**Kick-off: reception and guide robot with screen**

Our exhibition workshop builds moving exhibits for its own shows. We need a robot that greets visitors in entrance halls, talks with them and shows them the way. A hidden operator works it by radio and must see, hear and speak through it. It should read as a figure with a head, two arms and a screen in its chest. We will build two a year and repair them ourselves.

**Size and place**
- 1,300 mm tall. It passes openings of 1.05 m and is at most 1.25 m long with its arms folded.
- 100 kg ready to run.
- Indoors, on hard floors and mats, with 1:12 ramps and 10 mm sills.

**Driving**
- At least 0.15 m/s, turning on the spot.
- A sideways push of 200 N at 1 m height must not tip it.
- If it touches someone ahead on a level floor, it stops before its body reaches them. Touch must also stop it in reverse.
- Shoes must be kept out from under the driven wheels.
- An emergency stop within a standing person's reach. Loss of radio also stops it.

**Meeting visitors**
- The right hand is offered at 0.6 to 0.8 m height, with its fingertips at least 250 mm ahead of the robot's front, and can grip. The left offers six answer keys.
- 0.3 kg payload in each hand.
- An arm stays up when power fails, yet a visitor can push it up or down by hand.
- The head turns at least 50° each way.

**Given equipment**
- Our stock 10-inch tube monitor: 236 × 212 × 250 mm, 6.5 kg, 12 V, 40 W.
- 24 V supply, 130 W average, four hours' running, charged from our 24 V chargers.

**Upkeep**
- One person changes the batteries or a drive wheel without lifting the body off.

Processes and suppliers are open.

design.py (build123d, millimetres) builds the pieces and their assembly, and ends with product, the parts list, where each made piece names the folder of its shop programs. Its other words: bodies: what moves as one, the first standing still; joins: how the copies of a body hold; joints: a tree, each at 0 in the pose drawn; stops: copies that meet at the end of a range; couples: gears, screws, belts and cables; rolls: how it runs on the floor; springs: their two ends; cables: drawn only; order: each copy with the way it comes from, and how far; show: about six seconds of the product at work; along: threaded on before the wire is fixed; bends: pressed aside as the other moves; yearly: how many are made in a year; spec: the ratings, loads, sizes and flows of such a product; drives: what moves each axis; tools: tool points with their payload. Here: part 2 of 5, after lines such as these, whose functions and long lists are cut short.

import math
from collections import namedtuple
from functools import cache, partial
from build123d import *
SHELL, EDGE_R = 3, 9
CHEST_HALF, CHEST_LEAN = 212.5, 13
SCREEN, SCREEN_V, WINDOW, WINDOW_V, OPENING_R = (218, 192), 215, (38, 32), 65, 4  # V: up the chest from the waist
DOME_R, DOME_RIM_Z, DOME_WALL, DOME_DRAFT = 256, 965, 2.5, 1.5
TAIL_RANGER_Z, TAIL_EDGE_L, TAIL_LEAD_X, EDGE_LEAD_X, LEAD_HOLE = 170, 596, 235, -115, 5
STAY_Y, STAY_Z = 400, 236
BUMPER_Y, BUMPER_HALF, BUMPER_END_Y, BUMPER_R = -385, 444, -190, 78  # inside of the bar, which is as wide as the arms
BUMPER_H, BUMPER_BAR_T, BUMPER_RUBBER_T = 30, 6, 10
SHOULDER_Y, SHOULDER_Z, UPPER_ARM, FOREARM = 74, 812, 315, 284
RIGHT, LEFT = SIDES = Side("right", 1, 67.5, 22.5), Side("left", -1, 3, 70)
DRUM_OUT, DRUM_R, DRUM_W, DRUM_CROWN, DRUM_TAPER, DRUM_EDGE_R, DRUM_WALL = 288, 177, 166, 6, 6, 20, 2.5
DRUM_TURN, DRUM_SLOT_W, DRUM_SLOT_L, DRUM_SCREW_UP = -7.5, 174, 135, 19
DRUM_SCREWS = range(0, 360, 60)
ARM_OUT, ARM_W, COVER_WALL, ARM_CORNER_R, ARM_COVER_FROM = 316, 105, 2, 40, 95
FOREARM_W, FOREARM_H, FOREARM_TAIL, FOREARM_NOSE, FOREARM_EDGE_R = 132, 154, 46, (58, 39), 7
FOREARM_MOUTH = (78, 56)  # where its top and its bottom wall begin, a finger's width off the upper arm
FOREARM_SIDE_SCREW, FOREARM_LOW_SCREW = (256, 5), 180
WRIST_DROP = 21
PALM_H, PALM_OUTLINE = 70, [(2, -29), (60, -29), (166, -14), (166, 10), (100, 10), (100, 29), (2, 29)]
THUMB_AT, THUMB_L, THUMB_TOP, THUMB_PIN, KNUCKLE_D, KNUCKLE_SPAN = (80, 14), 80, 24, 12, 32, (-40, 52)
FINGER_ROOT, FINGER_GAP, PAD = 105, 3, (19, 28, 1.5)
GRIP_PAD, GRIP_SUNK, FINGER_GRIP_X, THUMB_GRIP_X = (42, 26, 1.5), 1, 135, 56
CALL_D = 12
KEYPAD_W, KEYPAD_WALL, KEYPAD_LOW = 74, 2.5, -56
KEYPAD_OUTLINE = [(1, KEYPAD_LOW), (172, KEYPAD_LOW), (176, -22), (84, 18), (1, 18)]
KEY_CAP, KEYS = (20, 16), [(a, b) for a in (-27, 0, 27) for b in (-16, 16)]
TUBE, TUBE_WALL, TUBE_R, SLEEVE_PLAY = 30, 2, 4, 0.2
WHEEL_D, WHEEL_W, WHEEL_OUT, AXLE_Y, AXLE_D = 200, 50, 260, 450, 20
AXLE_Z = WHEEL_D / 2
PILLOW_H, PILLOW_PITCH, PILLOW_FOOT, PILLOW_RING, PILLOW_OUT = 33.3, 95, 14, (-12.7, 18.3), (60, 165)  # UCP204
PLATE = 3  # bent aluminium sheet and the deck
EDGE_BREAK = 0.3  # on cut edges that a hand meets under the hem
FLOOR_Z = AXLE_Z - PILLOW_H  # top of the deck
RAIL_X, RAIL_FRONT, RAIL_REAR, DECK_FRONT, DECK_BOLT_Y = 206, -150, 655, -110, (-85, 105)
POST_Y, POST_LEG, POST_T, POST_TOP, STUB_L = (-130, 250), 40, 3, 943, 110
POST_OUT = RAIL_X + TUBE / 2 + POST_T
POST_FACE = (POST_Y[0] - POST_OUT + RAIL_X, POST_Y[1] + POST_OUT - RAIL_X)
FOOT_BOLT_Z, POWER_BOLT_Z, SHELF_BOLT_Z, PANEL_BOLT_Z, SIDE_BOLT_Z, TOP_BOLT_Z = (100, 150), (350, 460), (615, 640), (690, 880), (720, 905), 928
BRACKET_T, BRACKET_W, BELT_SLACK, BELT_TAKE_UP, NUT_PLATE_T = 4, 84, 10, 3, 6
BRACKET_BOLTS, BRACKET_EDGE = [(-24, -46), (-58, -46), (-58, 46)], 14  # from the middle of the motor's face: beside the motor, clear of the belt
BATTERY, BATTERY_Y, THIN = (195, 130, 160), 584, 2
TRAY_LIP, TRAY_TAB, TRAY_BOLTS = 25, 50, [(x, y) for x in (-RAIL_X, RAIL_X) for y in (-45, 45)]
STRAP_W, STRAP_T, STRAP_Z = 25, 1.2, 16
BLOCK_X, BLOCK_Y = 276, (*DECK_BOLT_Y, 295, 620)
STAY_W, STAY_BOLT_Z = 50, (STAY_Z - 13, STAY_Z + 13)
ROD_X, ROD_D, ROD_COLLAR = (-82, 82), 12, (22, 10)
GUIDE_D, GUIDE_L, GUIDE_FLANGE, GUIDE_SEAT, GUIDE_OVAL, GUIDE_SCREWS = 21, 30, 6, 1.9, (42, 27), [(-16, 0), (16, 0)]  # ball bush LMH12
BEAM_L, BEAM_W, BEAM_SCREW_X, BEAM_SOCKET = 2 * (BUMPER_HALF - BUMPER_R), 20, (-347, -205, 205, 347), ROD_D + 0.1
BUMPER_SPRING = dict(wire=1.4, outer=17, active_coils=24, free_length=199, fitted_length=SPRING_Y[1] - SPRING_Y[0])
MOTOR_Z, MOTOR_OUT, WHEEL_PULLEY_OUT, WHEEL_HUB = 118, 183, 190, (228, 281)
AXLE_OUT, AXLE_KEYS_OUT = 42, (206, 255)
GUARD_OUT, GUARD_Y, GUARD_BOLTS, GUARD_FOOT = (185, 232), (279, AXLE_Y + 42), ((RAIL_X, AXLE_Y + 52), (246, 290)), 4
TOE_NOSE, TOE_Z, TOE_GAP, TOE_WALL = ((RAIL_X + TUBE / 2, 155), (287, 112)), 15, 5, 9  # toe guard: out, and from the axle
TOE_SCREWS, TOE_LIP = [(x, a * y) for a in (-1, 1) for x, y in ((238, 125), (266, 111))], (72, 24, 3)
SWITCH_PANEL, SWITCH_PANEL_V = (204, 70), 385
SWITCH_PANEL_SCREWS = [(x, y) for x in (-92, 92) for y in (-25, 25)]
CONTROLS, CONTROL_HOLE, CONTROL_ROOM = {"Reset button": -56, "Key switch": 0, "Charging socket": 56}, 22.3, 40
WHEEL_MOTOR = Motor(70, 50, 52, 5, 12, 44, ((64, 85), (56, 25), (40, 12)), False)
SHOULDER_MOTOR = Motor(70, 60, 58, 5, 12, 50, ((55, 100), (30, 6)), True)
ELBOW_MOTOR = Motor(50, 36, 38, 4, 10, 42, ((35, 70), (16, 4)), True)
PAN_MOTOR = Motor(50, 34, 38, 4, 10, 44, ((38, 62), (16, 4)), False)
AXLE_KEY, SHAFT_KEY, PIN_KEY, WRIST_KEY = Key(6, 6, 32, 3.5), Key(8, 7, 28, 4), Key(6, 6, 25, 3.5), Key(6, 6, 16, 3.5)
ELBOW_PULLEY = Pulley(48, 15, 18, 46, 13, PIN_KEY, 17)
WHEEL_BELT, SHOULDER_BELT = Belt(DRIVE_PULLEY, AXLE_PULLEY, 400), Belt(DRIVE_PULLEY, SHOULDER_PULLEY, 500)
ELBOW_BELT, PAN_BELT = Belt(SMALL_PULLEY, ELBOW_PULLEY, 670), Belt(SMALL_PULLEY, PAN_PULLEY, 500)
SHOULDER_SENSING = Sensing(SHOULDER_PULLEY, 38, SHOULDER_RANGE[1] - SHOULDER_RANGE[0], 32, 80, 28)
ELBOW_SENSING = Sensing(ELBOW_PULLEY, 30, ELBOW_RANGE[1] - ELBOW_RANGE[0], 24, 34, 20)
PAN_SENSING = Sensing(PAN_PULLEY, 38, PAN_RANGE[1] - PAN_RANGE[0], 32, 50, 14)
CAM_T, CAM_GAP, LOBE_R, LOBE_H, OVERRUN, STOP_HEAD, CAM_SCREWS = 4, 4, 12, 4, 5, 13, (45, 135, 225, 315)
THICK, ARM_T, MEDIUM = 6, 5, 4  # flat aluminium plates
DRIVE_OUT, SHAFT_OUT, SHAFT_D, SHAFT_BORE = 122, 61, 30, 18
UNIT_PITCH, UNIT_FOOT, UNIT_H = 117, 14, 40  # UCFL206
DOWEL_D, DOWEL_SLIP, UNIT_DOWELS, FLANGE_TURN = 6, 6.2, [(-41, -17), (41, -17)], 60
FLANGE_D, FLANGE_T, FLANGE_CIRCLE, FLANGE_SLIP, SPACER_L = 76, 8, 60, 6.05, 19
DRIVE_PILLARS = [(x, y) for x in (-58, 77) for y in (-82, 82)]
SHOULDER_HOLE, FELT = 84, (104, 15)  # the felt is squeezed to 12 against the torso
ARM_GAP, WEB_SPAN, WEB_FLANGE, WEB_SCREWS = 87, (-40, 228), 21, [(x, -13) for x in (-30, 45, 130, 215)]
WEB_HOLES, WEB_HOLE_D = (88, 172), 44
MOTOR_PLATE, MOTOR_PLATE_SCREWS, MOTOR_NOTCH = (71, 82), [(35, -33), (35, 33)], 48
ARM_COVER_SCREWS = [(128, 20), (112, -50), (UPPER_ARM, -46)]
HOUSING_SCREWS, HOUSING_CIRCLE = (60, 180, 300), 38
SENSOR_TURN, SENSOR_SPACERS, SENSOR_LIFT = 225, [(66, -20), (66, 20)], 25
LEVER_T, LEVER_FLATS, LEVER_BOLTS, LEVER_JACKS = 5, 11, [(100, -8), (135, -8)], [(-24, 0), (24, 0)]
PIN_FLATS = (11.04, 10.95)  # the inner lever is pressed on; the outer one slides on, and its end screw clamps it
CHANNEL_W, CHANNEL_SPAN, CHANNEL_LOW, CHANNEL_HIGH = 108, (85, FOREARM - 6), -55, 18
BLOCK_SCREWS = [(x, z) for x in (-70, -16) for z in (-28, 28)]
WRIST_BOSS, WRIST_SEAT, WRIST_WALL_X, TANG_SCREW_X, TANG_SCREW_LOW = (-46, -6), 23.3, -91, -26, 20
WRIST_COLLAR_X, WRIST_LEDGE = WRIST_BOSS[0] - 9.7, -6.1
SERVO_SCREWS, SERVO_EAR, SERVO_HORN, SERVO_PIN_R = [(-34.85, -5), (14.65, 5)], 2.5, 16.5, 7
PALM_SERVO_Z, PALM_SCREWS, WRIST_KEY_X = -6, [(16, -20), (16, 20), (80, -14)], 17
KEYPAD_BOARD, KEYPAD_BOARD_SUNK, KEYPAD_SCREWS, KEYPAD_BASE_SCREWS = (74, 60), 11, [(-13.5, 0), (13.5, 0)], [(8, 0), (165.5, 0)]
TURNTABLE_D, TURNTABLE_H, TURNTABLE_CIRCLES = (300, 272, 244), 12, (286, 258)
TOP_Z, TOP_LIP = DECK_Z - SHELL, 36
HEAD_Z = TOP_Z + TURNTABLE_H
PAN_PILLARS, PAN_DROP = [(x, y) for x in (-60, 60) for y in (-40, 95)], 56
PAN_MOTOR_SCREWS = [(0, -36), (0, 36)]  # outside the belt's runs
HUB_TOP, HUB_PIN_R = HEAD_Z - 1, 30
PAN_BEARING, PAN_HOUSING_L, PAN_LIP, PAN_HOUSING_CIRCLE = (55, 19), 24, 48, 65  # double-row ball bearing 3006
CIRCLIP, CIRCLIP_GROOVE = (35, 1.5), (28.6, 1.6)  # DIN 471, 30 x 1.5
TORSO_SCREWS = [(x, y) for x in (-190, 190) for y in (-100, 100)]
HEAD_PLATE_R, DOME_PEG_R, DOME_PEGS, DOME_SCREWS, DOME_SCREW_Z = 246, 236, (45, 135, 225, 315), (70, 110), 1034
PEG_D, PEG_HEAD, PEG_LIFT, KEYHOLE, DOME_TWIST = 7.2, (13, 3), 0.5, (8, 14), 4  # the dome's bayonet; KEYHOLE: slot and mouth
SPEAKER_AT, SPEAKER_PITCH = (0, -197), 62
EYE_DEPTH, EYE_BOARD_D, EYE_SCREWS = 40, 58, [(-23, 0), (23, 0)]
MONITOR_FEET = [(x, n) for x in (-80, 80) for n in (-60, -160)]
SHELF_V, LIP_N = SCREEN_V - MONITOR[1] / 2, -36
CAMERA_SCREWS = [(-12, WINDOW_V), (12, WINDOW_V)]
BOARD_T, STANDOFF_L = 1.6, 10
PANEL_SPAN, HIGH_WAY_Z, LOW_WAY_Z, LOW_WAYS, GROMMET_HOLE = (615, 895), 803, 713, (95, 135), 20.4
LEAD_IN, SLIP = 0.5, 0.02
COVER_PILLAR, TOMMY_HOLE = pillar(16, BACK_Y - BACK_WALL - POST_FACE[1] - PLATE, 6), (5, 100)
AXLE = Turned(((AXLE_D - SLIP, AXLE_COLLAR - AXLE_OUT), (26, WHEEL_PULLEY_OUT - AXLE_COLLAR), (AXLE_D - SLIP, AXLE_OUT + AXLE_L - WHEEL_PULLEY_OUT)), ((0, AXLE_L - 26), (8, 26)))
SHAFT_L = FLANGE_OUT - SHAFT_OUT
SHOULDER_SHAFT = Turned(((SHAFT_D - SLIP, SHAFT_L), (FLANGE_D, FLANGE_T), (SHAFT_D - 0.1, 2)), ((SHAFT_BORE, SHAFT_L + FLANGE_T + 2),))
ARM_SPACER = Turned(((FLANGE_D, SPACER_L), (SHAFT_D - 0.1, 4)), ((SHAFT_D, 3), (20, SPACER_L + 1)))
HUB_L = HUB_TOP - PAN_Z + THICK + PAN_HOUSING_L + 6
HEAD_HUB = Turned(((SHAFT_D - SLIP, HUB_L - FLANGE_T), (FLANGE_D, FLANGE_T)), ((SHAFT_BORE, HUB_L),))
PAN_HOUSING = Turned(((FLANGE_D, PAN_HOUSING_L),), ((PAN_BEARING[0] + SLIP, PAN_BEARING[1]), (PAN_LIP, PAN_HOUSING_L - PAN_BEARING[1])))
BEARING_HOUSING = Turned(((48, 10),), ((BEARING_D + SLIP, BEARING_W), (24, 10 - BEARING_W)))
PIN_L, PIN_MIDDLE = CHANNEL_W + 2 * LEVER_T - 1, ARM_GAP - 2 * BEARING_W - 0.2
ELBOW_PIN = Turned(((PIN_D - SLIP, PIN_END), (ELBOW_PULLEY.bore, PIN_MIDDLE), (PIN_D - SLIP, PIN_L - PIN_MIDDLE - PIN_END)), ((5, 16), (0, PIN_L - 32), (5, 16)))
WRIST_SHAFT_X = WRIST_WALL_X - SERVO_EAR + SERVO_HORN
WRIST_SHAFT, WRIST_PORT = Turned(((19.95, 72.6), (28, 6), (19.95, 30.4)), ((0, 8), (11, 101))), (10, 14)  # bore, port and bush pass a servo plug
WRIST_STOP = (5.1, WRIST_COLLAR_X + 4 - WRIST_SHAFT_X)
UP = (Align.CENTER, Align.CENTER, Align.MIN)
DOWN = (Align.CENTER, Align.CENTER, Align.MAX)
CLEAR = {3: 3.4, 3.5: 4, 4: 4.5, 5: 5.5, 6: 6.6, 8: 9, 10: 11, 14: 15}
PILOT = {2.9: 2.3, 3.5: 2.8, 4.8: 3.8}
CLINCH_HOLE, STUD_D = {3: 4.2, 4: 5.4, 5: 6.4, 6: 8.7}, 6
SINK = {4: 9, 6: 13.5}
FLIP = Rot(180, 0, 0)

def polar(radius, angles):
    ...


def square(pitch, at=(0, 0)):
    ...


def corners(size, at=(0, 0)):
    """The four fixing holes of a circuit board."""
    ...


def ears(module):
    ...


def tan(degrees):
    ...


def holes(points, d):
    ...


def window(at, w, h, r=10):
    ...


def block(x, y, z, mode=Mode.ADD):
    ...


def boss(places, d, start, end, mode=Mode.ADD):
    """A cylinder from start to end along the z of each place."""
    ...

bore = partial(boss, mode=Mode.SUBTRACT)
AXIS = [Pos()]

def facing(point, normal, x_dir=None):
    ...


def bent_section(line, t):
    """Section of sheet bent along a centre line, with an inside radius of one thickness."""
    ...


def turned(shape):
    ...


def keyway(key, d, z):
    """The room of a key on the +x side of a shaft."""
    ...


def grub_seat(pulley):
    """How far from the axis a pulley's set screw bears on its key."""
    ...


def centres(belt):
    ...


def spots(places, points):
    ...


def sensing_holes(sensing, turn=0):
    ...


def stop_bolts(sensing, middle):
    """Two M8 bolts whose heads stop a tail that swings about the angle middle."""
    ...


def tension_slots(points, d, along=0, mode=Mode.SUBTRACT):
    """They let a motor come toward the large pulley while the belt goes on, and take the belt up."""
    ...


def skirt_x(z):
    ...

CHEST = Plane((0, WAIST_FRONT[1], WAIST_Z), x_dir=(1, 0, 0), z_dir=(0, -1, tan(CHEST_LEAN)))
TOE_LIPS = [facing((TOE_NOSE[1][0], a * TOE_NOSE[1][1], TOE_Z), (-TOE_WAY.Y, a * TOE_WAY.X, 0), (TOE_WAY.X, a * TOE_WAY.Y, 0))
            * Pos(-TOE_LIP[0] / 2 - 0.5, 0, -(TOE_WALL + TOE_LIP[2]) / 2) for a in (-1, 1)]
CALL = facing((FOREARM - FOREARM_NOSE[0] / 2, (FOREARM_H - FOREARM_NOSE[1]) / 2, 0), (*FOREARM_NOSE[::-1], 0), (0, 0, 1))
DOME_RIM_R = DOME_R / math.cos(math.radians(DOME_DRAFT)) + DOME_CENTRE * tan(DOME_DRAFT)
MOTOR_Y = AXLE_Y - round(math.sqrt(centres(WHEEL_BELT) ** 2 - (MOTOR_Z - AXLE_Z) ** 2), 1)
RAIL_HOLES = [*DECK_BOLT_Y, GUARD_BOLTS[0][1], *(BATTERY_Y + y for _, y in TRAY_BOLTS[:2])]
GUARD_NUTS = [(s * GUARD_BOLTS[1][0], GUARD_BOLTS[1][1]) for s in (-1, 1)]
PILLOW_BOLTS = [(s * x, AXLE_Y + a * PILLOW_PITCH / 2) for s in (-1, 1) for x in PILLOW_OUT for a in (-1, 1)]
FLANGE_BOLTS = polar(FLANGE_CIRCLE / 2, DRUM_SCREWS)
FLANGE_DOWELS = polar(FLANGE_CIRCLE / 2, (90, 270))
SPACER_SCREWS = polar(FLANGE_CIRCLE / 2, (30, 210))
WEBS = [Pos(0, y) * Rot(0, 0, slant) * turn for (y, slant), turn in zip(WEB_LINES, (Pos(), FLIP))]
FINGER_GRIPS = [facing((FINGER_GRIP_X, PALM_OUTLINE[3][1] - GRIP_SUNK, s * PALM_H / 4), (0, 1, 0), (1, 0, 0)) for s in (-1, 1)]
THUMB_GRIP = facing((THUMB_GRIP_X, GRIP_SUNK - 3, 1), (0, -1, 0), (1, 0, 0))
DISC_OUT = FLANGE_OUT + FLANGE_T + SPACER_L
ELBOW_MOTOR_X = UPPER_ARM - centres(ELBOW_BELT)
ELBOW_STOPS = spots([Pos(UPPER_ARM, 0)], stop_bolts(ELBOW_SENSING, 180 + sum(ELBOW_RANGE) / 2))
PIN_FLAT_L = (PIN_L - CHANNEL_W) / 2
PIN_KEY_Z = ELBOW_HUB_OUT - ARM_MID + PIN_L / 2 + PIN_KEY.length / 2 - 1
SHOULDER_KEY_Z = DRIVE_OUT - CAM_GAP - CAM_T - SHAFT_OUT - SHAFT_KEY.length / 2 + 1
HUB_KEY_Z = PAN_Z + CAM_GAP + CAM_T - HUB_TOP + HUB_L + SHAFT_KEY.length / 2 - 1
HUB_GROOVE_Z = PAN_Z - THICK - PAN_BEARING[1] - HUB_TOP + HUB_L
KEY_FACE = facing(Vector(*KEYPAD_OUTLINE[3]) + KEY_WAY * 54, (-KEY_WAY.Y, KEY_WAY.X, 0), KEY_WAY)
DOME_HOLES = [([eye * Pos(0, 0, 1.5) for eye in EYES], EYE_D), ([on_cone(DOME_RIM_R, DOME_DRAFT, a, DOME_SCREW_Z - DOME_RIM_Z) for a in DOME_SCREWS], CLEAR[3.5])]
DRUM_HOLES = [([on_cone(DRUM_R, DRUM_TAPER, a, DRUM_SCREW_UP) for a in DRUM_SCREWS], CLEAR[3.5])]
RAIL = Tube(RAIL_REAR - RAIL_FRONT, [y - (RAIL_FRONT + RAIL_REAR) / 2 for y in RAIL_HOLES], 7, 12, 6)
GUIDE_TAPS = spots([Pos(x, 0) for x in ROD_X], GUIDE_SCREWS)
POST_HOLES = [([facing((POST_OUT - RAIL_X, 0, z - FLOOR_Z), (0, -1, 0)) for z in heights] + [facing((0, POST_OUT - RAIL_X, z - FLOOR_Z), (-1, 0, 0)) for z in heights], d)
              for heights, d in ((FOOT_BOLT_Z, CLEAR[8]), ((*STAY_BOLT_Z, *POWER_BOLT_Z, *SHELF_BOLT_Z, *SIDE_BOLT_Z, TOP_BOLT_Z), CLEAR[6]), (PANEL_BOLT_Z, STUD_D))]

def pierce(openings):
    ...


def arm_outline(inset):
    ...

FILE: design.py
def forearm_body(inset):
    half = FOREARM_H / 2
    with BuildPart() as body:
        with BuildSketch():
            Polygon((-FOREARM_TAIL, -half), (FOREARM, -half), (FOREARM, half - FOREARM_NOSE[1]), (FOREARM - FOREARM_NOSE[0], half), (-FOREARM_TAIL, half), align=None)
            if inset:
                offset(amount=-inset, kind=Kind.INTERSECTION)
        extrude(amount=FOREARM_W / 2 - inset, both=True)
        fillet(body.edges(), FOREARM_EDGE_R - inset)
    return body.part


def under_forearm(x, y, z=0):
    return facing((x, y, z), (0, -1, 0), (1, 0, 0))


def make_forearm_cover():
    half, side = FOREARM_H / 2, FOREARM_W / 2
    with BuildPart() as cover:
        add(forearm_body(0))
        add(forearm_body(COVER_WALL), mode=Mode.SUBTRACT)
        mouth = (-CHANNEL_W / 2 - 0.4, CHANNEL_W / 2 + 0.4)
        block((-60, FOREARM_MOUTH[0]), (0, half + 1), mouth, Mode.SUBTRACT)
        block((-60, FOREARM_MOUTH[1]), (-half - 1, 0), mouth, Mode.SUBTRACT)
        block((-60, 0), (-42, 42), (COVER_WALL - side, side - COVER_WALL), Mode.SUBTRACT)  # lets levers and stops pass
        boss([Pos(*FOREARM_SIDE_SCREW), Pos(*FOREARM_SIDE_SCREW) * FLIP], 16, CHANNEL_W / 2, side - 1)
        bore([FOREARM_SIDE_SCREW], CLEAR[4], -side, side)
        low = [under_forearm(FOREARM_LOW_SCREW, CHANNEL_LOW)]
        boss(low, 14, 0, half + CHANNEL_LOW - 1)
        bore(low, CLEAR[4], 0, 30)
        bore(low, 9, 12, 30)
        bore([under_forearm(FOREARM + TANG_SCREW_X, -half)], 8, -3, 1)
        bore([facing((FOREARM, -WRIST_DROP, 0), (1, 0, 0))], 32, -3, 1)
    return cover.part


def make_left_forearm_cover():
    with BuildPart() as cover:
        add(make_forearm_cover())
        pierce([([CALL], CALL_D + 0.4)])
    return cover.part


# ================================================================ hands
def grip_seats(places):
    with Locations(*places):
        Box(GRIP_PAD[0] + 0.6, GRIP_PAD[1] + 0.6, GRIP_PAD[2], align=UP, mode=Mode.SUBTRACT)


@cache
def palm_body():
    """x toward the fingertips, y toward the thumb's side, z along the thumb's pivot."""
    x, y = THUMB_AT
    with BuildPart() as knuckle:
        boss([THUMB_AT], KNUCKLE_D, *KNUCKLE_SPAN)
        fillet(knuckle.edges().filter_by(GeomType.CIRCLE), 3)
    with BuildPart() as palm:
        with BuildSketch():
            Polygon(*PALM_OUTLINE, align=None)
        extrude(amount=PALM_H / 2, both=True)
        fillet(palm.edges().filter_by(Axis.Z), 2.5)
        fillet(palm.edges().group_by(Axis.Z)[0] + palm.edges().group_by(Axis.Z)[-1], 2)
        for s in (-1, 1):
            with BuildSketch(Plane.XY.offset(s * 4.5)):
                Polygon((38, -26), (60, -26), (162, -11.5), (162, 7), (103, 7), (103, -3), (38, -3), align=None)
            extrude(amount=s * (PALM_H / 2 - 7.5), mode=Mode.SUBTRACT)
        block((38, 68), (-22, -3), (-5, 5), Mode.SUBTRACT)  # lets the powder out
        boss(PALM_SCREWS[2:], 14, 1 - PALM_H / 2, PALM_H / 2 - 1)
        add(knuckle.part)
        block((FINGER_ROOT, 200), (-40, 40), (-FINGER_GAP / 2, FINGER_GAP / 2), Mode.SUBTRACT)
        bore([facing((0, 0, 0), (1, 0, 0))], 20, 0, 33)  # wrist shaft
        block((WRIST_KEY_X - 8.1, WRIST_KEY_X + 8.1), (-3.05, 3.05), (0, 12.8), Mode.SUBTRACT)
        block((32, x - 30), (-6, y + 6), (-4, 5), Mode.SUBTRACT)  # way of the servo's lead
        block((x - 30.7, x + 10.5), (y - 10.4, y + 10.4), (-33, 0), Mode.SUBTRACT)
        block((x - 33.6, x), (y - 3.2, y + 3.2), (-33, 0), Mode.SUBTRACT)  # its strain relief slides down here
        block((36, x), (y - 1.6, y + 1.6), (-33, 0), Mode.SUBTRACT)  # and the lead comes up here
        block((x - 37.8, x + 17.6), (y - 10.4, y + 10.4), (PALM_SERVO_Z, 5), Mode.SUBTRACT)
        bore([(x + a, y + b) for a, b in SERVO_SCREWS], PILOT[2.9], PALM_SERVO_Z - 9, 0)
        bore([THUMB_AT], 27.5, 0, THUMB_TOP + 0.5)
        bore([THUMB_AT], THUMB_PIN + 0.5, 0, THUMB_TOP + 18)
        block((x, 110), (9.5, 40), (0, THUMB_TOP + 0.5), Mode.SUBTRACT)  # the thumb swings here
        bore(PALM_SCREWS, PILOT[3.5], 0, 12)
        bore(PALM_SCREWS, CLEAR[3.5], -PALM_H / 2, 0)
        bore(PALM_SCREWS, 8, -PALM_H / 2, -7)
        grip_seats(FINGER_GRIPS)
    return palm.part


def make_palm(keep):
    with BuildPart() as half:
        add(palm_body())
        split(bisect_by=Plane.XY, keep=keep)
    return half.part


def make_thumb():
    seat = PALM_SERVO_Z + SERVO_HORN
    with BuildPart() as thumb:
        with BuildSketch(Plane.XZ.offset(3)) as blade:
            Polygon((0, seat), (32, seat), (32, -17), (THUMB_L, -17), (THUMB_L, 19), (50, 19), (25, THUMB_TOP), (0, THUMB_TOP), align=None)
            fillet(blade.vertices().filter_by_position(Axis.X, 1, 200), 4)
        extrude(amount=-13)
        boss(AXIS, 26, seat, THUMB_TOP)
        boss(AXIS, THUMB_PIN, THUMB_TOP, THUMB_TOP + 16)
        chamfer(thumb.edges().sort_by(Axis.Z)[-1], 1)
        bore(polar(SERVO_PIN_R, (90, 270)), 3.1, seat, seat + 5)
        grip_seats([THUMB_GRIP])
    return thumb.part


def make_pad(size):
    with BuildPart() as pad:
        with BuildSketch():
            RectangleRounded(*size[:2], 2)
        extrude(amount=size[2])
    return pad.part


def make_keypad_case():
    tang = [facing((0, 0, 0), (1, 0, 0))]
    feet = [facing((x, KEYPAD_LOW + THIN, z), (0, 1, 0)) for x, z in KEYPAD_BASE_SCREWS]
    with BuildPart() as case:
        with BuildSketch():
            Polygon(*KEYPAD_OUTLINE, align=None)
        extrude(amount=KEYPAD_W / 2, both=True)
        fillet(case.edges().filter_by_position(Axis.Y, KEYPAD_LOW + 1, 50), 5)
        offset(amount=-KEYPAD_WALL, openings=case.faces().sort_by(Axis.Y)[0])
        block((3.4, 9), (KEYPAD_LOW + THIN, 15.6), (-34.6, 34.6))  # thick end wall behind the tang
        boss(tang, WRIST_SEAT - 0.5, WRIST_BOSS[0], 2)
        chamfer(case.edges().sort_by(Axis.X)[0], 1)
        boss(tang, 25, WRIST_BOSS[1], 2)
        bore([Pos(0, 3) * tang[0]], 12, WRIST_BOSS[0], 10)  # passes a JST XH plug
        bore([under_forearm(TANG_SCREW_X, 0)], PILOT[3.5], 0, 12)
        boss(feet, 10, 0, 10)
        bore(feet, PILOT[2.9], 0, 10)
        boss([KEY_FACE * Pos(*p) for p in KEYPAD_SCREWS], 8, -KEYPAD_BOARD_SUNK, -1)
        bore([KEY_FACE * Pos(*p) for p in KEYPAD_SCREWS], PILOT[2.9], -KEYPAD_BOARD_SUNK, -2)
        with BuildSketch(Plane(KEY_FACE)):
            with Locations(*KEYS):
                RectangleRounded(KEY_CAP[1] + 1, KEY_CAP[0] + 1, 2.5)
        extrude(amount=3, both=True, mode=Mode.SUBTRACT)
    return case.part


def make_keypad_base():
    start, end = KEYPAD_OUTLINE[0][0], KEYPAD_OUTLINE[1][0]
    with BuildPart() as base:
        with BuildSketch():
            with Locations(((start + end) / 2, 0)):
                RectangleRounded(end - start - 2 * KEYPAD_WALL - 0.8, KEYPAD_W - 2 * KEYPAD_WALL - 0.8, 3)
            holes(KEYPAD_BASE_SCREWS, CLEAR[3])
        extrude(amount=THIN)
    return base.part


def make_wrist_block():
    low = CHANNEL_LOW + THIN + WRIST_DROP
    axis = facing((0, 0, 0), (1, 0, 0), (0, 0, 1))
    with BuildPart() as wrist:
        block((WRIST_WALL_X, WRIST_BOSS[1]), (low, low + 10), (-42, 36))
        block(WRIST_BOSS, (low, 0), (-17, 17))
        boss([axis], 34, *WRIST_BOSS)
        for z in ((-25, -16.6), (16.6, 25)):  # the collar's screw stops on these, five degrees past the range
            block((WRIST_COLLAR_X - 1, WRIST_BOSS[0] + 8), (low, WRIST_LEDGE), z)
        block((WRIST_WALL_X, WRIST_WALL_X + 7), (low, 16), (-42, 22))
        block((WRIST_WALL_X, WRIST_WALL_X + 7), (-10.4, 10.4), (-30.7, 10.5), Mode.SUBTRACT)
        bore([axis * Pos(*p) for p in SERVO_SCREWS], PILOT[2.9], WRIST_WALL_X, WRIST_WALL_X + 7)
        bore([axis], WRIST_SEAT, *WRIST_BOSS)
        chamfer([e for e in wrist.edges().filter_by(GeomType.CIRCLE) if e.radius == WRIST_SEAT / 2], LEAD_IN)
        bore([under_forearm(x, low, z) for x, z in BLOCK_SCREWS], PILOT[3.5], -10, 0)
        bore([under_forearm(TANG_SCREW_X, 0)], CLEAR[3.5], 0, -low)
        bore([under_forearm(TANG_SCREW_X, 0)], 8, TANG_SCREW_LOW, -low)
    return wrist.part


def make_wrist_shaft():
    with BuildPart() as shaft:
        add(turned(WRIST_SHAFT))
        add(keyway(WRIST_KEY, 20, WRIST_KEY_X - WRIST_SHAFT_X), mode=Mode.SUBTRACT)
        for d, z in (WRIST_PORT, WRIST_STOP):
            bore([radial(z)], d, 0, 11)
        bore(polar(SERVO_PIN_R, (0, 180)), 3.1, 0, 5)
    return shaft.part


# ================================================================ base
def make_tube(tube):
    with BuildPart() as length:
        with BuildSketch(Plane.YZ):
            RectangleRounded(TUBE, TUBE, TUBE_R)
            RectangleRounded(TUBE - 2 * TUBE_WALL, TUBE - 2 * TUBE_WALL, TUBE_R - TUBE_WALL, mode=Mode.SUBTRACT)
        extrude(amount=tube.length / 2, both=True)
        if tube.holes:
            bore([(x, 0) for x in tube.holes], tube.d, -TUBE, TUBE)
        if tube.sleeve:
            bore([(x, 0) for x in tube.holes], tube.sleeve + SLEEVE_PLAY, 0, TUBE)
        if tube.rim:
            chamfer(length.faces().sort_by(Axis.Z)[0].edges().filter_by(GeomType.CIRCLE), tube.rim)
    return length.part


def make_guide_tube(tube):
    """One wall seats the ball bushes; the other takes the springs or their collars."""
    with BuildPart() as length:
        add(make_tube(tube))
        bore([(x, 0) for x in tube.holes], GUIDE_D + SLIP, 0, TUBE)
        bore(GUIDE_TAPS, 4, 0, TUBE)
    return length.part


def make_sleeve(tube):
    """Stands on a tube's far wall, so that a bolt cannot crush the tube."""
    with BuildPart() as sleeve:
        boss(AXIS, tube.sleeve, TUBE_WALL - TUBE / 2, TUBE / 2)
        bore(AXIS, tube.d, -TUBE, TUBE)
    return sleeve.part


def make_tube_boss(tube):
    """Welded into a tube and then tapped, so that its bolt needs no nut under the chassis."""
    with BuildPart() as plug:
        boss(AXIS, tube.sleeve, TUBE_WALL - TUBE / 2, TUBE / 2)
        bore(AXIS, tube.thread - PITCHES[tube.thread], -TUBE, TUBE)
        bore(AXIS, tube.thread, TUBE / 2 - 2 * tube.thread, TUBE)
    return plug.part


def make_post():
    with BuildPart() as post:
        with BuildSketch():
            Rectangle(POST_LEG, POST_T, align=Align.MIN)
            Rectangle(POST_T, POST_LEG, align=Align.MIN)
        extrude(amount=POST_TOP - FLOOR_Z)
        pierce(POST_HOLES)
    return post.part


def deck_rims(face):
    """The outline and the large opening."""
    return face.outer_wire(), face.inner_wires().sort_by(SortBy.LENGTH)[-1]


def make_deck(chamfered=True):
    with BuildPart() as deck:
        with BuildSketch():
            with Locations((0, (DECK_FRONT + RAIL_REAR) / 2)):
                RectangleRounded(2 * POST_OUT, RAIL_REAR - DECK_FRONT, 10)
            with Locations(*[(0, y) for y in BLOCK_Y]):
                RectangleRounded(2 * BLOCK_X + 26, 50, 8)  # ears that carry the skirt
            with Locations(*[(0, AXLE_Y + a * (WHEEL_D / 2 + 28)) for a in (-1, 1)]):
                RectangleRounded(2 * BLOCK_X, 50, 4)  # and the toe guards
            for s in (-1, 1):
                window((s * POST_OUT, AXLE_Y), 2 * (POST_OUT - WHEEL_PULLEY_OUT + 3), 36, 5)
                window((s * (RAIL_X + 5), POST_Y[1]), TUBE + 12, TUBE + 2, 2)
            window((0, 75), 340, 290, 30)
            holes([(s * RAIL_X, y) for s in (-1, 1) for y in RAIL_HOLES], RAIL.d)
            holes(GUARD_NUTS, CLINCH_HOLE[6])
            holes([(s * (MOTOR_OUT + x), MOTOR_Y + y) for s in (-1, 1) for x, y in BRACKET_BOLTS], RAIL.d)
            holes([(s * x, AXLE_Y + y) for s in (-1, 1) for x, y in TOE_SCREWS], CLEAR[5])
            holes(PILLOW_BOLTS, CLEAR[10])
            holes([(s * BLOCK_X, y) for s in (-1, 1) for y in BLOCK_Y], CLEAR[5])
        extrude(amount=PLATE)
        if chamfered:
            chamfer([edge for face in deck.faces().filter_by(Plane.XY) for rim in deck_rims(face) for edge in rim.edges()], EDGE_BREAK)
    return deck.part


def make_motor_bracket(side):
    """x outward from the motor's face, z up from the deck. The foot lies under the motor, and its screws are driven from above."""
    half, face = BRACKET_T / 2, Plane((0, 0, MOTOR_Z - FLOOR_Z), x_dir=(0, 1, 0), z_dir=(1, 0, 0))
    (outer, front), _, (inner, rear) = BRACKET_BOLTS
    with BuildPart() as bracket:
        extrude(Plane.XZ * bent_section([(half, MOTOR_Z - FLOOR_Z + 38), (half, half), (inner - BRACKET_EDGE, half)], BRACKET_T), amount=BRACKET_W / 2, both=True)
        with BuildSketch():
            with Locations((inner - BRACKET_EDGE, 0)):
                RectangleRounded(outer - inner + 2 * BRACKET_EDGE, BELT_SLACK + 10 - front, 5, align=(Align.MIN, Align.MAX))
                RectangleRounded(2 * BRACKET_EDGE, BELT_TAKE_UP + 10 + rear, 5, align=Align.MIN)  # slides in between the pillow blocks
        extrude(amount=BRACKET_T)
        with BuildSketch(face):
            Circle(WHEEL_MOTOR.shaft / 2 + 8.25)
            with Locations(*square(WHEEL_MOTOR.pitch)):
                Circle(CLEAR[WHEEL_MOTOR.thread] / 2)
        extrude(amount=BRACKET_T, mode=Mode.SUBTRACT)
        with BuildSketch():
            tension_slots(BRACKET_BOLTS, CLEAR[6], 90, Mode.ADD)
        extrude(amount=BRACKET_T, mode=Mode.SUBTRACT)
        if side is RIGHT:
            mirror(about=Plane.YZ, mode=Mode.REPLACE)
    return bracket.part


def make_toe_guard():
    """A plough before and behind the tyre sweeps a foot out from under the hem; its cheeks close the nip from the side."""
    plan, top, roof = [*((x, -y) for x, y in TOE_NOSE), *TOE_NOSE[::-1]], FLOOR_Z - PLATE, 18
    with BuildPart() as guard:
        with BuildSketch(Plane.XY.offset(TOE_Z)) as outline:
            Polygon(*plan, align=None)
            fillet(outline.vertices(), 3)
        extrude(amount=top - TOE_Z)
        with BuildSketch():
            Polygon(*plan, align=None)
            offset(amount=-TOE_WALL, kind=Kind.INTERSECTION)
        extrude(amount=top - roof, mode=Mode.SUBTRACT)
        bore([radial(AXLE_Z)], WHEEL_D + 2 * TOE_GAP, TOE_NOSE[0][0] + TOE_WALL, TOE_NOSE[1][0])
        bore(TOE_SCREWS, PILOT[4.8], top - roof, top)
        with Locations(*TOE_LIPS):
            Box(TOE_LIP[0] + 0.4, TOE_LIP[1], TOE_LIP[2] + 0.2, align=UP, mode=Mode.SUBTRACT)
    return guard.part


def make_belt_guard(side):
    axle = [facing((0, AXLE_Y, AXLE_Z), (1, 0, 0))]
    with BuildPart() as guard:
        block(GUARD_OUT, GUARD_Y, (FLOOR_Z, MOTOR_Z + 35))
        fillet(guard.edges().filter_by(Axis.X).group_by(Axis.Z)[-1], 20)
        offset(amount=-THIN, openings=guard.faces().sort_by(Axis.Z)[0])
        block((0, MOTOR_OUT + BRACKET_T + 1), (-100, MOTOR_Y + 46), (0, 200), Mode.SUBTRACT)  # the motor bracket closes this side
        for d, slot, span in ((29, 29, (0, RAIL_X)), (47, AXLE_D + 3, (RAIL_X, WHEEL_OUT))):
            bore(axle, d, *span)
            block(span, (AXLE_Y - slot / 2, AXLE_Y + slot / 2), (0, AXLE_Z), Mode.SUBTRACT)
        with Locations(*[(*p, FLOOR_Z) for p in GUARD_BOLTS]):
            Box(TUBE, 22, GUARD_FOOT, align=UP)
            Cylinder(RAIL.d / 2, GUARD_FOOT, align=UP, mode=Mode.SUBTRACT)
        if side is RIGHT:
            mirror(about=Plane.YZ, mode=Mode.REPLACE)
    return guard.part


def make_axle():
    with BuildPart() as axle:
        add(turned(AXLE))
        for out in AXLE_KEYS_OUT:
            add(keyway(AXLE_KEY, AXLE_D, out - AXLE_OUT), mode=Mode.SUBTRACT)
    return axle.part


def make_battery_tray():
    lip, tab = BATTERY[1] / 2 + 1.5 * THIN, BATTERY[0] + 1.5 * THIN
    with BuildPart() as tray:
        extrude(Plane.YZ * bent_section([(-lip, TRAY_LIP), (-lip, THIN / 2), (lip, THIN / 2), (lip, TRAY_LIP)], THIN), amount=RAIL_X + TUBE / 2, both=True)
        for x in ((tab - 8, POST_OUT), (-POST_OUT, 8 - tab)):
            block(x, (-TRAY_TAB / 2 - 3, TRAY_TAB / 2 + 3), (0, THIN), Mode.SUBTRACT)
        extrude(Plane.XZ * bent_section([(-tab, TRAY_LIP), (-tab, THIN / 2), (tab, THIN / 2), (tab, TRAY_LIP)], THIN), amount=TRAY_TAB / 2, both=True)
        with Locations(*[(s * BATTERY[0] / 2, 0, STRAP_Z + STRAP_T / 2) for s in (-1, 1)]):
            Box(STRAP_W + 2, 3 * lip, 4, align=DOWN, mode=Mode.SUBTRACT)
        bore(TRAY_BOLTS, CLEAR[6], 0, THIN)
    return tray.part


def make_skirt_stay():
    """From the back of a rear post, over the wheel, to the flank; the flank's screw is at the origin."""
    flank, post, bolt = -SHELL - PLATE / 2, POST_FACE[1] + PLATE / 2 - STAY_Y, RAIL_X - skirt_x(STAY_Z)
    with BuildPart() as stay:
        extrude(bent_section([(bolt - 14, post), (bolt + 24, post), (flank, -18), (flank, 16)], PLATE), amount=STAY_W / 2, both=True)
        with BuildSketch(Plane.XZ.offset(-post)):
            with Locations(*[(bolt, z - STAY_Z) for z in STAY_BOLT_Z]):
                SlotCenterToCenter(4, RAIL.d, rotation=90)
        extrude(amount=PLATE, both=True, mode=Mode.SUBTRACT)
        bore([radial(0)], PILOT[4.8], -8, 0)
    return stay.part


def bumper_line(out):
    with BuildLine() as line:
        x, y = BUMPER_HALF + out, BUMPER_Y - out
        FilletPolyline((-x, BUMPER_END_Y), (-x, y), (x, y), (x, BUMPER_END_Y), radius=BUMPER_R + out)
    return line.wire()


def make_bumper_bar():
    with BuildPart() as bar:
        with BuildSketch(Plane.XZ.offset(-BUMPER_END_Y)):
            with Locations((-BUMPER_HALF - BUMPER_BAR_T / 2, 0)):
                Rectangle(BUMPER_BAR_T, BUMPER_H)
        sweep(path=bumper_line(BUMPER_BAR_T / 2))
        for places, d in ((ROD_X, 6), (BEAM_SCREW_X, 4)):
            with Locations(*[facing((x, BUMPER_Y - BUMPER_BAR_T, 0), (0, -1, 0)) for x in places]):
                CounterSinkHole(CLEAR[d] / 2, SINK[d] / 2, BUMPER_BAR_T, 90)
        bore([facing((EDGE_LEAD_X, BUMPER_Y, 0), (0, -1, 0))], LEAD_HOLE, 0, BUMPER_BAR_T)
    return bar.part


def make_bumper_beam():
    """Backs the bar from corner to corner; z runs back from the bar. The rods pass its rear wall and are screwed to its front one."""
    rods = [(x, 0) for x in ROD_X]
    with BuildPart() as beam:
        with BuildSketch(Plane.YZ):
            with Locations((0, BEAM_W / 2)):
                RectangleRounded(BUMPER_H, BEAM_W, TUBE_R)
                RectangleRounded(BUMPER_H - 2 * TUBE_WALL, BEAM_W - 2 * TUBE_WALL, TUBE_R - TUBE_WALL, mode=Mode.SUBTRACT)
        extrude(amount=BEAM_L / 2, both=True)
        bore(rods, CLEAR[6], 0, TUBE_WALL)
        bore(rods, BEAM_SOCKET, BEAM_W - TUBE_WALL, BEAM_W)
        bore([(x, 0) for x in BEAM_SCREW_X], 4, 0, TUBE_WALL)
        bore([(EDGE_LEAD_X, 0)], LEAD_HOLE, 0, BEAM_W)
    return beam.part


def make_bumper_spring():
    with BuildPart() as spring:
        boss(AXIS, BUMPER_SPRING["outer"], 0, BUMPER_SPRING["fitted_length"])
        bore(AXIS, BUMPER_SPRING["outer"] - 2 * BUMPER_SPRING["wire"], 0, BUMPER_SPRING["fitted_length"])
    return spring.part


def make_nut_plate():
    """Welded into the corner of rail and axle tube, under the deck; it takes the motor bracket's screws."""
    (inner, front), rail, tube = BRACKET_BOLTS[1], RAIL_X - TUBE / 2 - MOTOR_OUT, AXLE_Y - (PILLOW_PITCH + TUBE) / 2 - MOTOR_Y
    x, y = inner - BRACKET_EDGE, front - BRACKET_EDGE
    with BuildPart() as plate:
        with BuildSketch():
            Polygon((x, y), (rail, y), (rail, tube - 8), (rail - 8, tube), (x, tube), align=None)
            holes(BRACKET_BOLTS, 6)
        extrude(amount=NUT_PLATE_T / 2, both=True)
    return plate.part


def make_switch_panel():
    with BuildPart() as panel:
        with BuildSketch():
            RectangleRounded(*SWITCH_PANEL, 6)
            holes([(x, 0) for x in CONTROLS.values()], CONTROL_HOLE)  # IEC 60947 holes for 22 mm controls
            holes(SWITCH_PANEL_SCREWS, CLEAR[4])
        extrude(amount=THIN)
    return panel.part


# ================================================================ upper frame
def make_side_plate():
    """x down from the shoulder's axis, y forward."""
    with BuildPart() as plate:
        with BuildSketch():
            with Locations((0, SHOULDER_Y - sum(POST_FACE) / 2)):
                RectangleRounded(216, POST_FACE[1] - POST_FACE[0], 8)
            window((0, 140), 150, 76)
            window((0, -126), 150, 48)
            holes(AXIS, SHAFT_D + 15)
            holes(polar(UNIT_PITCH / 2, (0, 180)), CLEAR[14])
            holes(UNIT_DOWELS, DOWEL_D)
            holes(polar(SHOULDER_SENSING.ear_r, (90, 270)), 3)
            holes(DRIVE_PILLARS + [(SHOULDER_Z - z, SHOULDER_Y - y) for z in SIDE_BOLT_Z for y in POST_Y], CLEAR[6])
        extrude(amount=MEDIUM)
    return plate.part

def make_drive_plate():
    motor = centres(SHOULDER_BELT)
    with BuildPart() as plate:
        with BuildSketch() as outline:
            Polygon((-90, -94), (90, -94), (motor + 44, -42), (motor + 44, 42), (90, 94), (-90, 94), align=None)
            fillet(outline.vertices(), 10)
            sensing_holes(SHOULDER_SENSING, 90)
            holes(stop_bolts(SHOULDER_SENSING, 270), CLEAR[8])
            tension_slots([(motor, 0)], SHOULDER_MOTOR.shaft + 16.5)
            tension_slots(square(SHOULDER_MOTOR.pitch, (motor, 0)), CLEAR[SHOULDER_MOTOR.thread])
            holes(polar(UNIT_PITCH / 2, (0, 180)), CLEAR[14])
            holes(UNIT_DOWELS, DOWEL_D)
            holes(DRIVE_PILLARS, CLEAR[6])
            window((10, -64), 90, 36)
        extrude(amount=THICK)
    return plate.part


def make_shoulder_shaft():
    with BuildPart() as shaft:
        add(turned(SHOULDER_SHAFT))
        add(keyway(SHAFT_KEY, SHAFT_D, SHOULDER_KEY_Z), mode=Mode.SUBTRACT)
        bore(FLANGE_BOLTS, 6, SHAFT_L, SHAFT_L + FLANGE_T)
        bore(SPACER_SCREWS, 4, SHAFT_L, SHAFT_L + FLANGE_T)
        bore(FLANGE_DOWELS, FLANGE_SLIP, SHAFT_L, SHAFT_L + FLANGE_T)
    return shaft.part


def make_cam(sensing, tail=True):
    """Its lobe works the limit switches; its tail meets the stop bolts."""
    pulley = sensing.pulley
    with BuildPart() as cam:
        with BuildSketch():
            Circle(sensing.base)
            with Locations((sensing.base + LOBE_H - LOBE_R, 0)):
                Circle(LOBE_R)
            if tail:
                RectangleRounded(sensing.stop_r + 6, sensing.tail, 3, align=(Align.MAX, Align.CENTER))
            holes(AXIS, pulley.bore + 0.4)
            Rectangle(grub_seat(pulley) + 0.5, pulley.key.w + 0.6, align=(Align.MIN, Align.CENTER), mode=Mode.SUBTRACT)
            holes(polar(pulley.cam_r, CAM_SCREWS), CLEAR[5])
        extrude(amount=CAM_T)
    return cam.part


def make_monitor_shelf():
    def side(v, n):
        return tuple(CHEST.from_local_coords((0, v, n)))[1:]

    wall, front = POST_FACE[0] - PLATE / 2, side(SHELF_V - PLATE / 2, LIP_N - PLATE / 2)
    knee = (wall, front[1] - (wall - front[0]) * tan(CHEST_LEAN))
    top = Plane(CHEST.location * Pos(0, SHELF_V) * Rot(90, 0, 0))  # y toward the screen
    with BuildPart() as shelf:
        extrude(Plane.YZ * bent_section([(wall, SHELF_BOLT_Z[0] - 11), knee, front, side(WINDOW_V - 22, LIP_N - PLATE / 2)], PLATE), amount=POST_OUT, both=True)
        with BuildSketch(top):
            Polygon((POST_OUT, -165), (POST_OUT, 0), (105, 0), (105, -90), align=None)
            mirror(about=Plane.YZ)
            with Locations(*MONITOR_FEET):
                Circle(CLEAR[5] / 2)
        extrude(amount=80, both=True, mode=Mode.SUBTRACT)
        bore([CHEST.location * Pos(*p) for p in CAMERA_SCREWS], CLEAR[3], LIP_N - PLATE, LIP_N)
        bore([CHEST.location * Pos(0, WINDOW_V)], 10, LIP_N - PLATE, LIP_N)
        bore([facing((s * RAIL_X, wall, z), (0, 1, 0)) for s in (-1, 1) for z in SHELF_BOLT_Z], CLEAR[6], -PLATE, PLATE)
    return shelf.part


def make_top_plate():
    front, rear = POST_FACE[0] - PLATE / 2, POST_FACE[1] + PLATE / 2
    with BuildPart() as plate:
        extrude(Plane.YZ * bent_section([(front, -TOP_LIP), (front, -PLATE / 2), (rear, -PLATE / 2), (rear, -TOP_LIP)], PLATE), amount=POST_OUT, both=True)
        for points, d in ((AXIS, FLANGE_D + 8), (polar(TURNTABLE_CIRCLES[0] / 2, DOME_PEGS), CLEAR[5]), (PAN_PILLARS, CLEAR[4]), (TORSO_SCREWS, CLINCH_HOLE[5]),
                          ([(x, 205) for x in (-130, 0, 130)], 80)):
            bore(points, d, -PLATE, 0)
        bore([facing((s * RAIL_X, 0, TOP_BOLT_Z - TOP_Z), (0, 1, 0)) for s in (-1, 1)], CLEAR[6], front - PLATE, rear + PLATE)
    return plate.part


def make_pan_plate():
    motor = centres(PAN_BELT)
    with BuildPart() as plate:
        with BuildSketch() as outline:
            Polygon((-74, -50), (74, -50), (74, 105), (46, motor + 28), (-46, motor + 28), (-74, 105), align=None)
            fillet(outline.vertices(), 8)
            sensing_holes(PAN_SENSING, 90)
            holes(stop_bolts(PAN_SENSING, 270), CLEAR[8])
            holes(AXIS, PAN_LIP)
            holes(polar(PAN_HOUSING_CIRCLE / 2, DOME_PEGS), 4)
            window((0, motor), PAN_MOTOR.box + 1, PAN_MOTOR.box + 2 * BELT_SLACK + 2, 4)  # guides the gearbox
            holes([(y, motor) for _, y in PAN_MOTOR_SCREWS], 5)
            holes(PAN_PILLARS, CLEAR[4])
        extrude(amount=THICK)
    return plate.part


def make_pan_motor_plate():
    with BuildPart() as plate:
        with BuildSketch():
            RectangleRounded(PAN_MOTOR.box + 4, 2 * PAN_MOTOR_SCREWS[1][1] + 18, 5)
            holes(AXIS, PAN_MOTOR.shaft + 16.5)
            holes(square(PAN_MOTOR.pitch), CLEAR[PAN_MOTOR.thread])
            tension_slots(PAN_MOTOR_SCREWS, CLEAR[5])
        extrude(amount=PLATE)
    return plate.part


def make_head_hub():
    with BuildPart() as hub:
        add(turned(HEAD_HUB))
        add(keyway(SHAFT_KEY, SHAFT_D, HUB_KEY_Z), mode=Mode.SUBTRACT)
        bore([(HUB_PIN_R, 0)], DOWEL_D, HUB_L - FLANGE_T, HUB_L)
        add(make_ring(CIRCLIP_GROOVE[0], (CIRCLIP[0], HUB_GROOVE_Z - CIRCLIP_GROOVE[1], HUB_GROOVE_Z)), mode=Mode.SUBTRACT)
    return hub.part


def make_pan_housing():
    """Takes the belt's pull; the potentiometer is screwed to its lower face."""
    with BuildPart() as housing:
        add(turned(PAN_HOUSING))
        bore(polar(PAN_HOUSING_CIRCLE / 2, DOME_PEGS), CLEAR[4], 0, PAN_HOUSING_L)
        bore(polar(PAN_SENSING.ear_r, (90, 270)), 3, PAN_HOUSING_L - 8, PAN_HOUSING_L)
    return housing.part


def rim_tab(root, cone_r, taper, t, top):
    """A tab bent up from a disc's edge, to lie inside a cone of cone_r at the disc's underside."""
    inside = math.sqrt(cone_r ** 2 - 10 ** 2) - t / 2 / math.cos(math.radians(taper))
    with BuildPart() as tab:
        extrude(Plane.XZ * bent_section([(root - 10, t / 2), (inside - t / 2 * tan(taper), t / 2), (inside - top * tan(taper), top)], t), amount=10, both=True)
    return tab.part


def make_head_plate():
    rim = DOME_RIM_Z - HEAD_Z
    with BuildPart() as plate:
        with BuildSketch():
            Circle(HEAD_PLATE_R)
            holes(AXIS, SHAFT_BORE + 4)
            with Locations((0, HUB_PIN_R)):  # the hub's pin drives here, so hub and turntable need not be in line
                SlotCenterToCenter(4, DOWEL_D + 0.1, rotation=90, mode=Mode.SUBTRACT)
            holes(polar(TURNTABLE_CIRCLES[1] / 2, range(0, 360, 90)), CLEAR[5])
            with BuildLine(mode=Mode.PRIVATE):
                twist = CenterArc((0, 0), DOME_PEG_R, 0, DOME_TWIST)
            with Locations(*[Rot(0, 0, a) for a in DOME_PEGS]):
                SlotArc(twist, KEYHOLE[0], mode=Mode.SUBTRACT)
                holes([twist @ 1], KEYHOLE[1])
            holes(polar(80, DOME_PEGS) + polar(193, range(-30, 211, 30)), 76)
            holes([SPEAKER_AT], 70)
            holes(square(SPEAKER_PITCH, SPEAKER_AT), PILOT[3.5])
        extrude(amount=PLATE)
        with Locations(*[Rot(0, 0, a) for a in DOME_SCREWS]):
            add(rim_tab(HEAD_PLATE_R, DOME_RIM_R - DOME_WALL + rim * tan(DOME_DRAFT), DOME_DRAFT, PLATE, DOME_SCREW_Z - HEAD_Z + 9))
        bore([Pos(0, 0, rim) * place for place in DOME_HOLES[1][0]], PILOT[3.5], -8, 0)
    return plate.part


def make_panel(span, bolts, modules, grommets=(), standoffs=()):
    with BuildPart() as panel:
        with BuildSketch():
            with Locations((0, sum(span) / 2)):
                RectangleRounded(2 * POST_OUT, span[1] - span[0], 8)
            holes(bolts, CLEAR[6])
            if grommets:
                holes(grommets, GROMMET_HOLE)
            holes([p for module in modules.values() for p in ears(module)], PILOT[3.5])
            if standoffs:
                holes(standoffs, CLINCH_HOLE[3])
        extrude(amount=PLATE)
    return panel.part


def make_cover_pillar():
    with BuildPart() as post:
        add(turned(COVER_PILLAR))
        bore([facing((0, 0, TOMMY_HOLE[1]), (1, 0, 0))], TOMMY_HOLE[0], -10, 10)
    return post.part


def make_board(size, fixings=None):
    with BuildPart() as board:
        with BuildSketch():
            Rectangle(*size)
            holes(fixings or corners(size), 3.2)
        extrude(amount=BOARD_T)
    return board.part


def make_eye_board():
    with BuildPart() as board:
        with BuildSketch():
            Circle(EYE_BOARD_D / 2)
            holes(EYE_SCREWS, 3.2)
        extrude(amount=BOARD_T)
    return board.part


# ================================================================ inside the arms
def make_arm_spacer():
    with BuildPart() as spacer:
        add(turned(ARM_SPACER))
        bore(FLANGE_BOLTS, CLEAR[6], 0, SPACER_L)
        bore(FLANGE_DOWELS, DOWEL_SLIP, 0, SPACER_L)
    return spacer.part


def make_dowel_spacer():
    """Holds the two long dowels, which slide in the shaft's flange: with it unscrewed, the torso lifts off."""
    with BuildPart() as spacer:
        add(turned(ARM_SPACER))
        bore(FLANGE_BOLTS, CLEAR[6], 0, SPACER_L)
        bore(FLANGE_DOWELS, DOWEL_D, 0, SPACER_L)
        with Locations(*[(*p, SPACER_L) for p in SPACER_SCREWS]):
            CounterSinkHole(CLEAR[4] / 2, SINK[4] / 2, SPACER_L, 90)
    return spacer.part


def make_drum_disc():
    rise, radius = DISC_OUT - DRUM_OUT, DRUM_R - 11
    with BuildPart() as disc:
        with BuildSketch():
            Circle(radius)
            holes(AXIS, SHAFT_D + 0.2)
            holes(FLANGE_BOLTS, CLEAR[6])
            holes(FLANGE_DOWELS, DOWEL_SLIP)
            holes(polar(112, range(30, 360, 60)), 88)
        extrude(amount=THIN)
        with Locations(*[Rot(0, 0, a) for a in DRUM_SCREWS]):
            add(rim_tab(radius, DRUM_R - DRUM_WALL - rise * tan(DRUM_TAPER), DRUM_TAPER, THIN, ARM_OUT - DISC_OUT - 2))
        bore([Pos(0, 0, -rise) * place for place in DRUM_HOLES[0][0]], PILOT[3.5], -8, 0)
    return disc.part


def make_felt_ring():
    with BuildPart() as ring:
        with BuildSketch():
            Circle(FELT[0] / 2)
            holes(AXIS, FLANGE_D + 1)
        extrude(amount=FELT[1])
    return ring.part


def elbow_holes(d):
    holes([(UPPER_ARM, 0)], BEARING_HOUSING.inside[1][0])
    holes(spots([Pos(UPPER_ARM, 0)], polar(HOUSING_CIRCLE / 2, HOUSING_SCREWS)), d)


def make_inner_arm_plate():
    with BuildPart() as plate:
        with BuildSketch():
            add(arm_outline(COVER_WALL + 0.4))
            holes(AXIS, SHAFT_D + 0.2)
            holes(spots([Rot(0, 0, DRUM_TURN)], FLANGE_BOLTS), CLEAR[6])
            holes(spots([Rot(0, 0, DRUM_TURN + FLANGE_TURN)], FLANGE_DOWELS), DOWEL_SLIP)
            holes(spots(WEBS, WEB_SCREWS), CLEAR[4])
            elbow_holes(3)
            holes(spots([Pos(UPPER_ARM, 0) * Rot(0, 0, SENSOR_TURN)], SENSOR_SPACERS), 4)
            holes(ELBOW_STOPS, CLEAR[8])
        extrude(amount=ARM_T)
    return plate.part


def make_outer_arm_plate():
    with BuildPart() as plate:
        with BuildSketch():
            add(arm_outline(COVER_WALL + 2))
            split(bisect_by=Plane.YZ.offset(ELBOW_MOTOR_X - ELBOW_MOTOR.box / 2 - 1.3))
            window((ELBOW_MOTOR_X, 0), MOTOR_NOTCH + 2 * BELT_SLACK, MOTOR_NOTCH, 4)
            holes(spots([Pos(ELBOW_MOTOR_X, 0)], MOTOR_PLATE_SCREWS), 5)
            holes(spots(WEBS, WEB_SCREWS[1:]), CLEAR[4])
            holes(ARM_COVER_SCREWS, 4)
            elbow_holes(3)
            window((200, -20), 110, 76, 25)
        extrude(amount=MEDIUM)
    return plate.part


def make_arm_web():
    """Two of them close the arm plates to a box, from behind the shoulder's flange to the elbow."""
    side = (ARM_GAP - THIN) / 2
    with BuildPart() as web:
        section = bent_section([(-WEB_FLANGE, -side), (-THIN / 2, -side), (-THIN / 2, side), (-WEB_FLANGE, side)], THIN)
        extrude(Plane.YZ.offset(WEB_SPAN[0]) * section, amount=WEB_SPAN[1] - WEB_SPAN[0], dir=(1, 0, 0))
        bore(WEB_SCREWS, CLINCH_HOLE[4], -ARM_GAP, ARM_GAP)
        bore([facing((x, 0, 0), (0, -1, 0)) for x in WEB_HOLES], WEB_HOLE_D, 0, THIN)
    return web.part


def make_elbow_motor_plate():
    with BuildPart() as plate:
        with BuildSketch():
            with Locations(((MOTOR_PLATE[0] - ELBOW_MOTOR.box) / 2, 0)):
                RectangleRounded(*MOTOR_PLATE, 5)
            holes(AXIS, ELBOW_MOTOR.shaft + 16.5)
            holes(square(ELBOW_MOTOR.pitch), CLEAR[ELBOW_MOTOR.thread])
            tension_slots(MOTOR_PLATE_SCREWS, CLEAR[5])
        extrude(amount=PLATE)
    return plate.part


def make_sensor_plate():
    half = [(-30, 14), (-10, 34), (8, 58), (48, 52), (76, 30)]
    with BuildPart() as plate:
        with BuildSketch() as outline:
            Polygon(*[(x, -y) for x, y in half], *half[::-1], align=None)
            fillet(outline.vertices(), 6)
            sensing_holes(ELBOW_SENSING)
            holes(polar(ELBOW_SENSING.ear_r, (90, 270)), 3)
            holes(SENSOR_SPACERS, CLEAR[4])
        extrude(amount=THICK)
    return plate.part


def make_bearing_housing():
    with BuildPart() as housing:
        add(turned(BEARING_HOUSING))
        bore(polar(HOUSING_CIRCLE / 2, HOUSING_SCREWS), CLEAR[3], 0, 10)
    return housing.part


def make_elbow_pin():
    with BuildPart() as pin:
        add(turned(ELBOW_PIN))
        add(keyway(PIN_KEY, ELBOW_PULLEY.bore, PIN_KEY_Z), mode=Mode.SUBTRACT)
        for flats, z in zip(PIN_FLATS, ((0, PIN_FLAT_L), (PIN_L - PIN_FLAT_L, PIN_L))):
            for y in ((flats / 2, 8), (-8, -flats / 2)):
                block((-8, 8), y, z, Mode.SUBTRACT)
                block(y, (-8, 8), z, Mode.SUBTRACT)
    return pin.part


def make_elbow_lever(broached=True):
    """Sits on the pin's square. On the torso's side its tail meets the stop bolts, and two M4 jacking screws push it off."""
    (end, drop), tail, half = LEVER_BOLTS[1], ELBOW_SENSING.stop_r + 5, ELBOW_SENSING.tail / 2
    with BuildPart() as lever:
        with BuildSketch() as outline:
            Polygon((-tail, -half), (-22, -half), (-8, -16), (end + 11, drop - 10), (end + 11, drop + 10), (-8, 17), (-22, half), (-tail, half), align=None)
            fillet(outline.vertices(), 6)
            holes(LEVER_BOLTS, CLEAR[5])
            holes(LEVER_JACKS, 4)
            if broached:
                Rectangle(LEVER_FLATS, LEVER_FLATS, mode=Mode.SUBTRACT)
            else:
                holes(AXIS, LEVER_FLATS)
        extrude(amount=LEVER_T)
    return lever.part


def make_forearm_channel():
    side, web = (CHANNEL_W - THIN) / 2, CHANNEL_LOW + THIN / 2
    with BuildPart() as channel:
        section = bent_section([(CHANNEL_HIGH, -side), (web, -side), (web, side), (CHANNEL_HIGH, side)], THIN)
        extrude(Plane.YZ.offset(CHANNEL_SPAN[0]) * section, amount=CHANNEL_SPAN[1] - CHANNEL_SPAN[0], dir=(1, 0, 0))
        for points, d in ((LEVER_BOLTS, CLEAR[5]), ([FOREARM_SIDE_SCREW], CLINCH_HOLE[4]), ([(x, -16) for x in (172, 222)], 42)):
            bore(points, d, -CHANNEL_W, CHANNEL_W)
        for points, d in (([(FOREARM + x, z) for x, z in BLOCK_SCREWS], CLEAR[3.5]), ([(FOREARM_LOW_SCREW, 0)], CLINCH_HOLE[4]),
                          ([(FOREARM + TANG_SCREW_X, 0)], 8), ([(130, 0)], 66)):
            bore([under_forearm(x, web, z) for x, z in points], d, -THIN, THIN)
    return channel.part


# ================================================================ bought parts
HEADS = {"Cap screw": {3: (5.5, 3), 4: (7, 4), 5: (8.5, 5), 6: (10, 6), 8: (13, 8)},
         "Button screw": {3: (5.7, 1.65), 4: (7.6, 2.2), 5: (9.5, 2.75), 6: (10.5, 3.3)},
         "Tapping screw": {2.9: (5.5, 2.4), 3.5: (6.6, 2.9), 4.8: (9.1, 4)},
         "Hex bolt": {8: (13, 5.3), 10: (16, 6.4), 14: (21, 8.8)}}
NUTS = {4: (7, 3.2, 5), 5: (8, 4.7, 6.2), 6: (10, 5.2, 7), 8: (13, 6.8, 9.2), 10: (16, 8.4, 11.4), 12: (15, 2.5, 0), 14: (21, 12.8, 17), 20: (26, 5, 0), 22: (27, 4, 0)}


def make_screw(kind, d, length):
    with BuildPart() as screw:
        boss(AXIS, d, -length, 0)
        top = 0
        if kind == "Tapping screw":
            bore(AXIS, d, -length, 0.8 * d - length)
            with Locations((0, 0, -length)):
                Cone(0.1 * d, d / 2, 0.8 * d, align=UP)
        if kind == "Sunk screw":
            Cone(d / 2, 1.12 * d, 0.62 * d, align=DOWN)
        elif kind == "Hex bolt":
            with BuildSketch():
                RegularPolygon(HEADS[kind][d][0] / 2, 6, major_radius=False)
            extrude(amount=HEADS[kind][d][1])
        elif kind in HEADS:
            head, top = HEADS[kind][d]
            boss(AXIS, head, 0, top)
            chamfer(screw.edges().sort_by(Axis.Z)[-1], top * (0.1 if kind == "Cap screw" else 0.6))
        if kind != "Hex bolt":
            with BuildSketch(Plane.XY.offset(top)):
                RegularPolygon(0.28 * d, 6)
            extrude(amount=-0.35 * d, mode=Mode.SUBTRACT)
    return screw.part


def make_nut(d):
    flats, height, collar = NUTS[d]
    with BuildPart() as nut:
        with BuildSketch():
            RegularPolygon(flats / 2, 6, major_radius=False)
        extrude(amount=height)
        if collar:
            boss(AXIS, 0.93 * flats, height, collar)
        bore(AXIS, d, 0, 20)
    return nut.part


def make_ring(inside, *steps):
    """Washers, sleeves, bushes and the like: a bore through steps of (diameter, from, to)."""
    with BuildPart() as ring:
        for d, start, end in steps:
            boss(AXIS, d, start, end)
        if inside:
            bore(AXIS, inside, -300, 300)
    return ring.part


def radial(z):
    return facing((0, 0, z), (1, 0, 0), (0, 1, 0))


def make_grub_ring(inside, outside, start, end, grub_z):
    with BuildPart() as ring:
        add(make_ring(inside, (outside, start, end)))
        bore([radial(grub_z)], 5, 0, outside)
    return ring.part


def make_key(key):
    with BuildPart() as feather:
        add(keyway(key, 2 * key.depth, 0))
    return feather.part


def make_circlip():
    with BuildPart() as clip:
        add(make_ring(CIRCLIP_GROOVE[0], (CIRCLIP[0], 0, CIRCLIP[1])))
        block((0, CIRCLIP[0]), (-2, 2), (0, CIRCLIP[1]), Mode.SUBTRACT)
    return clip.part
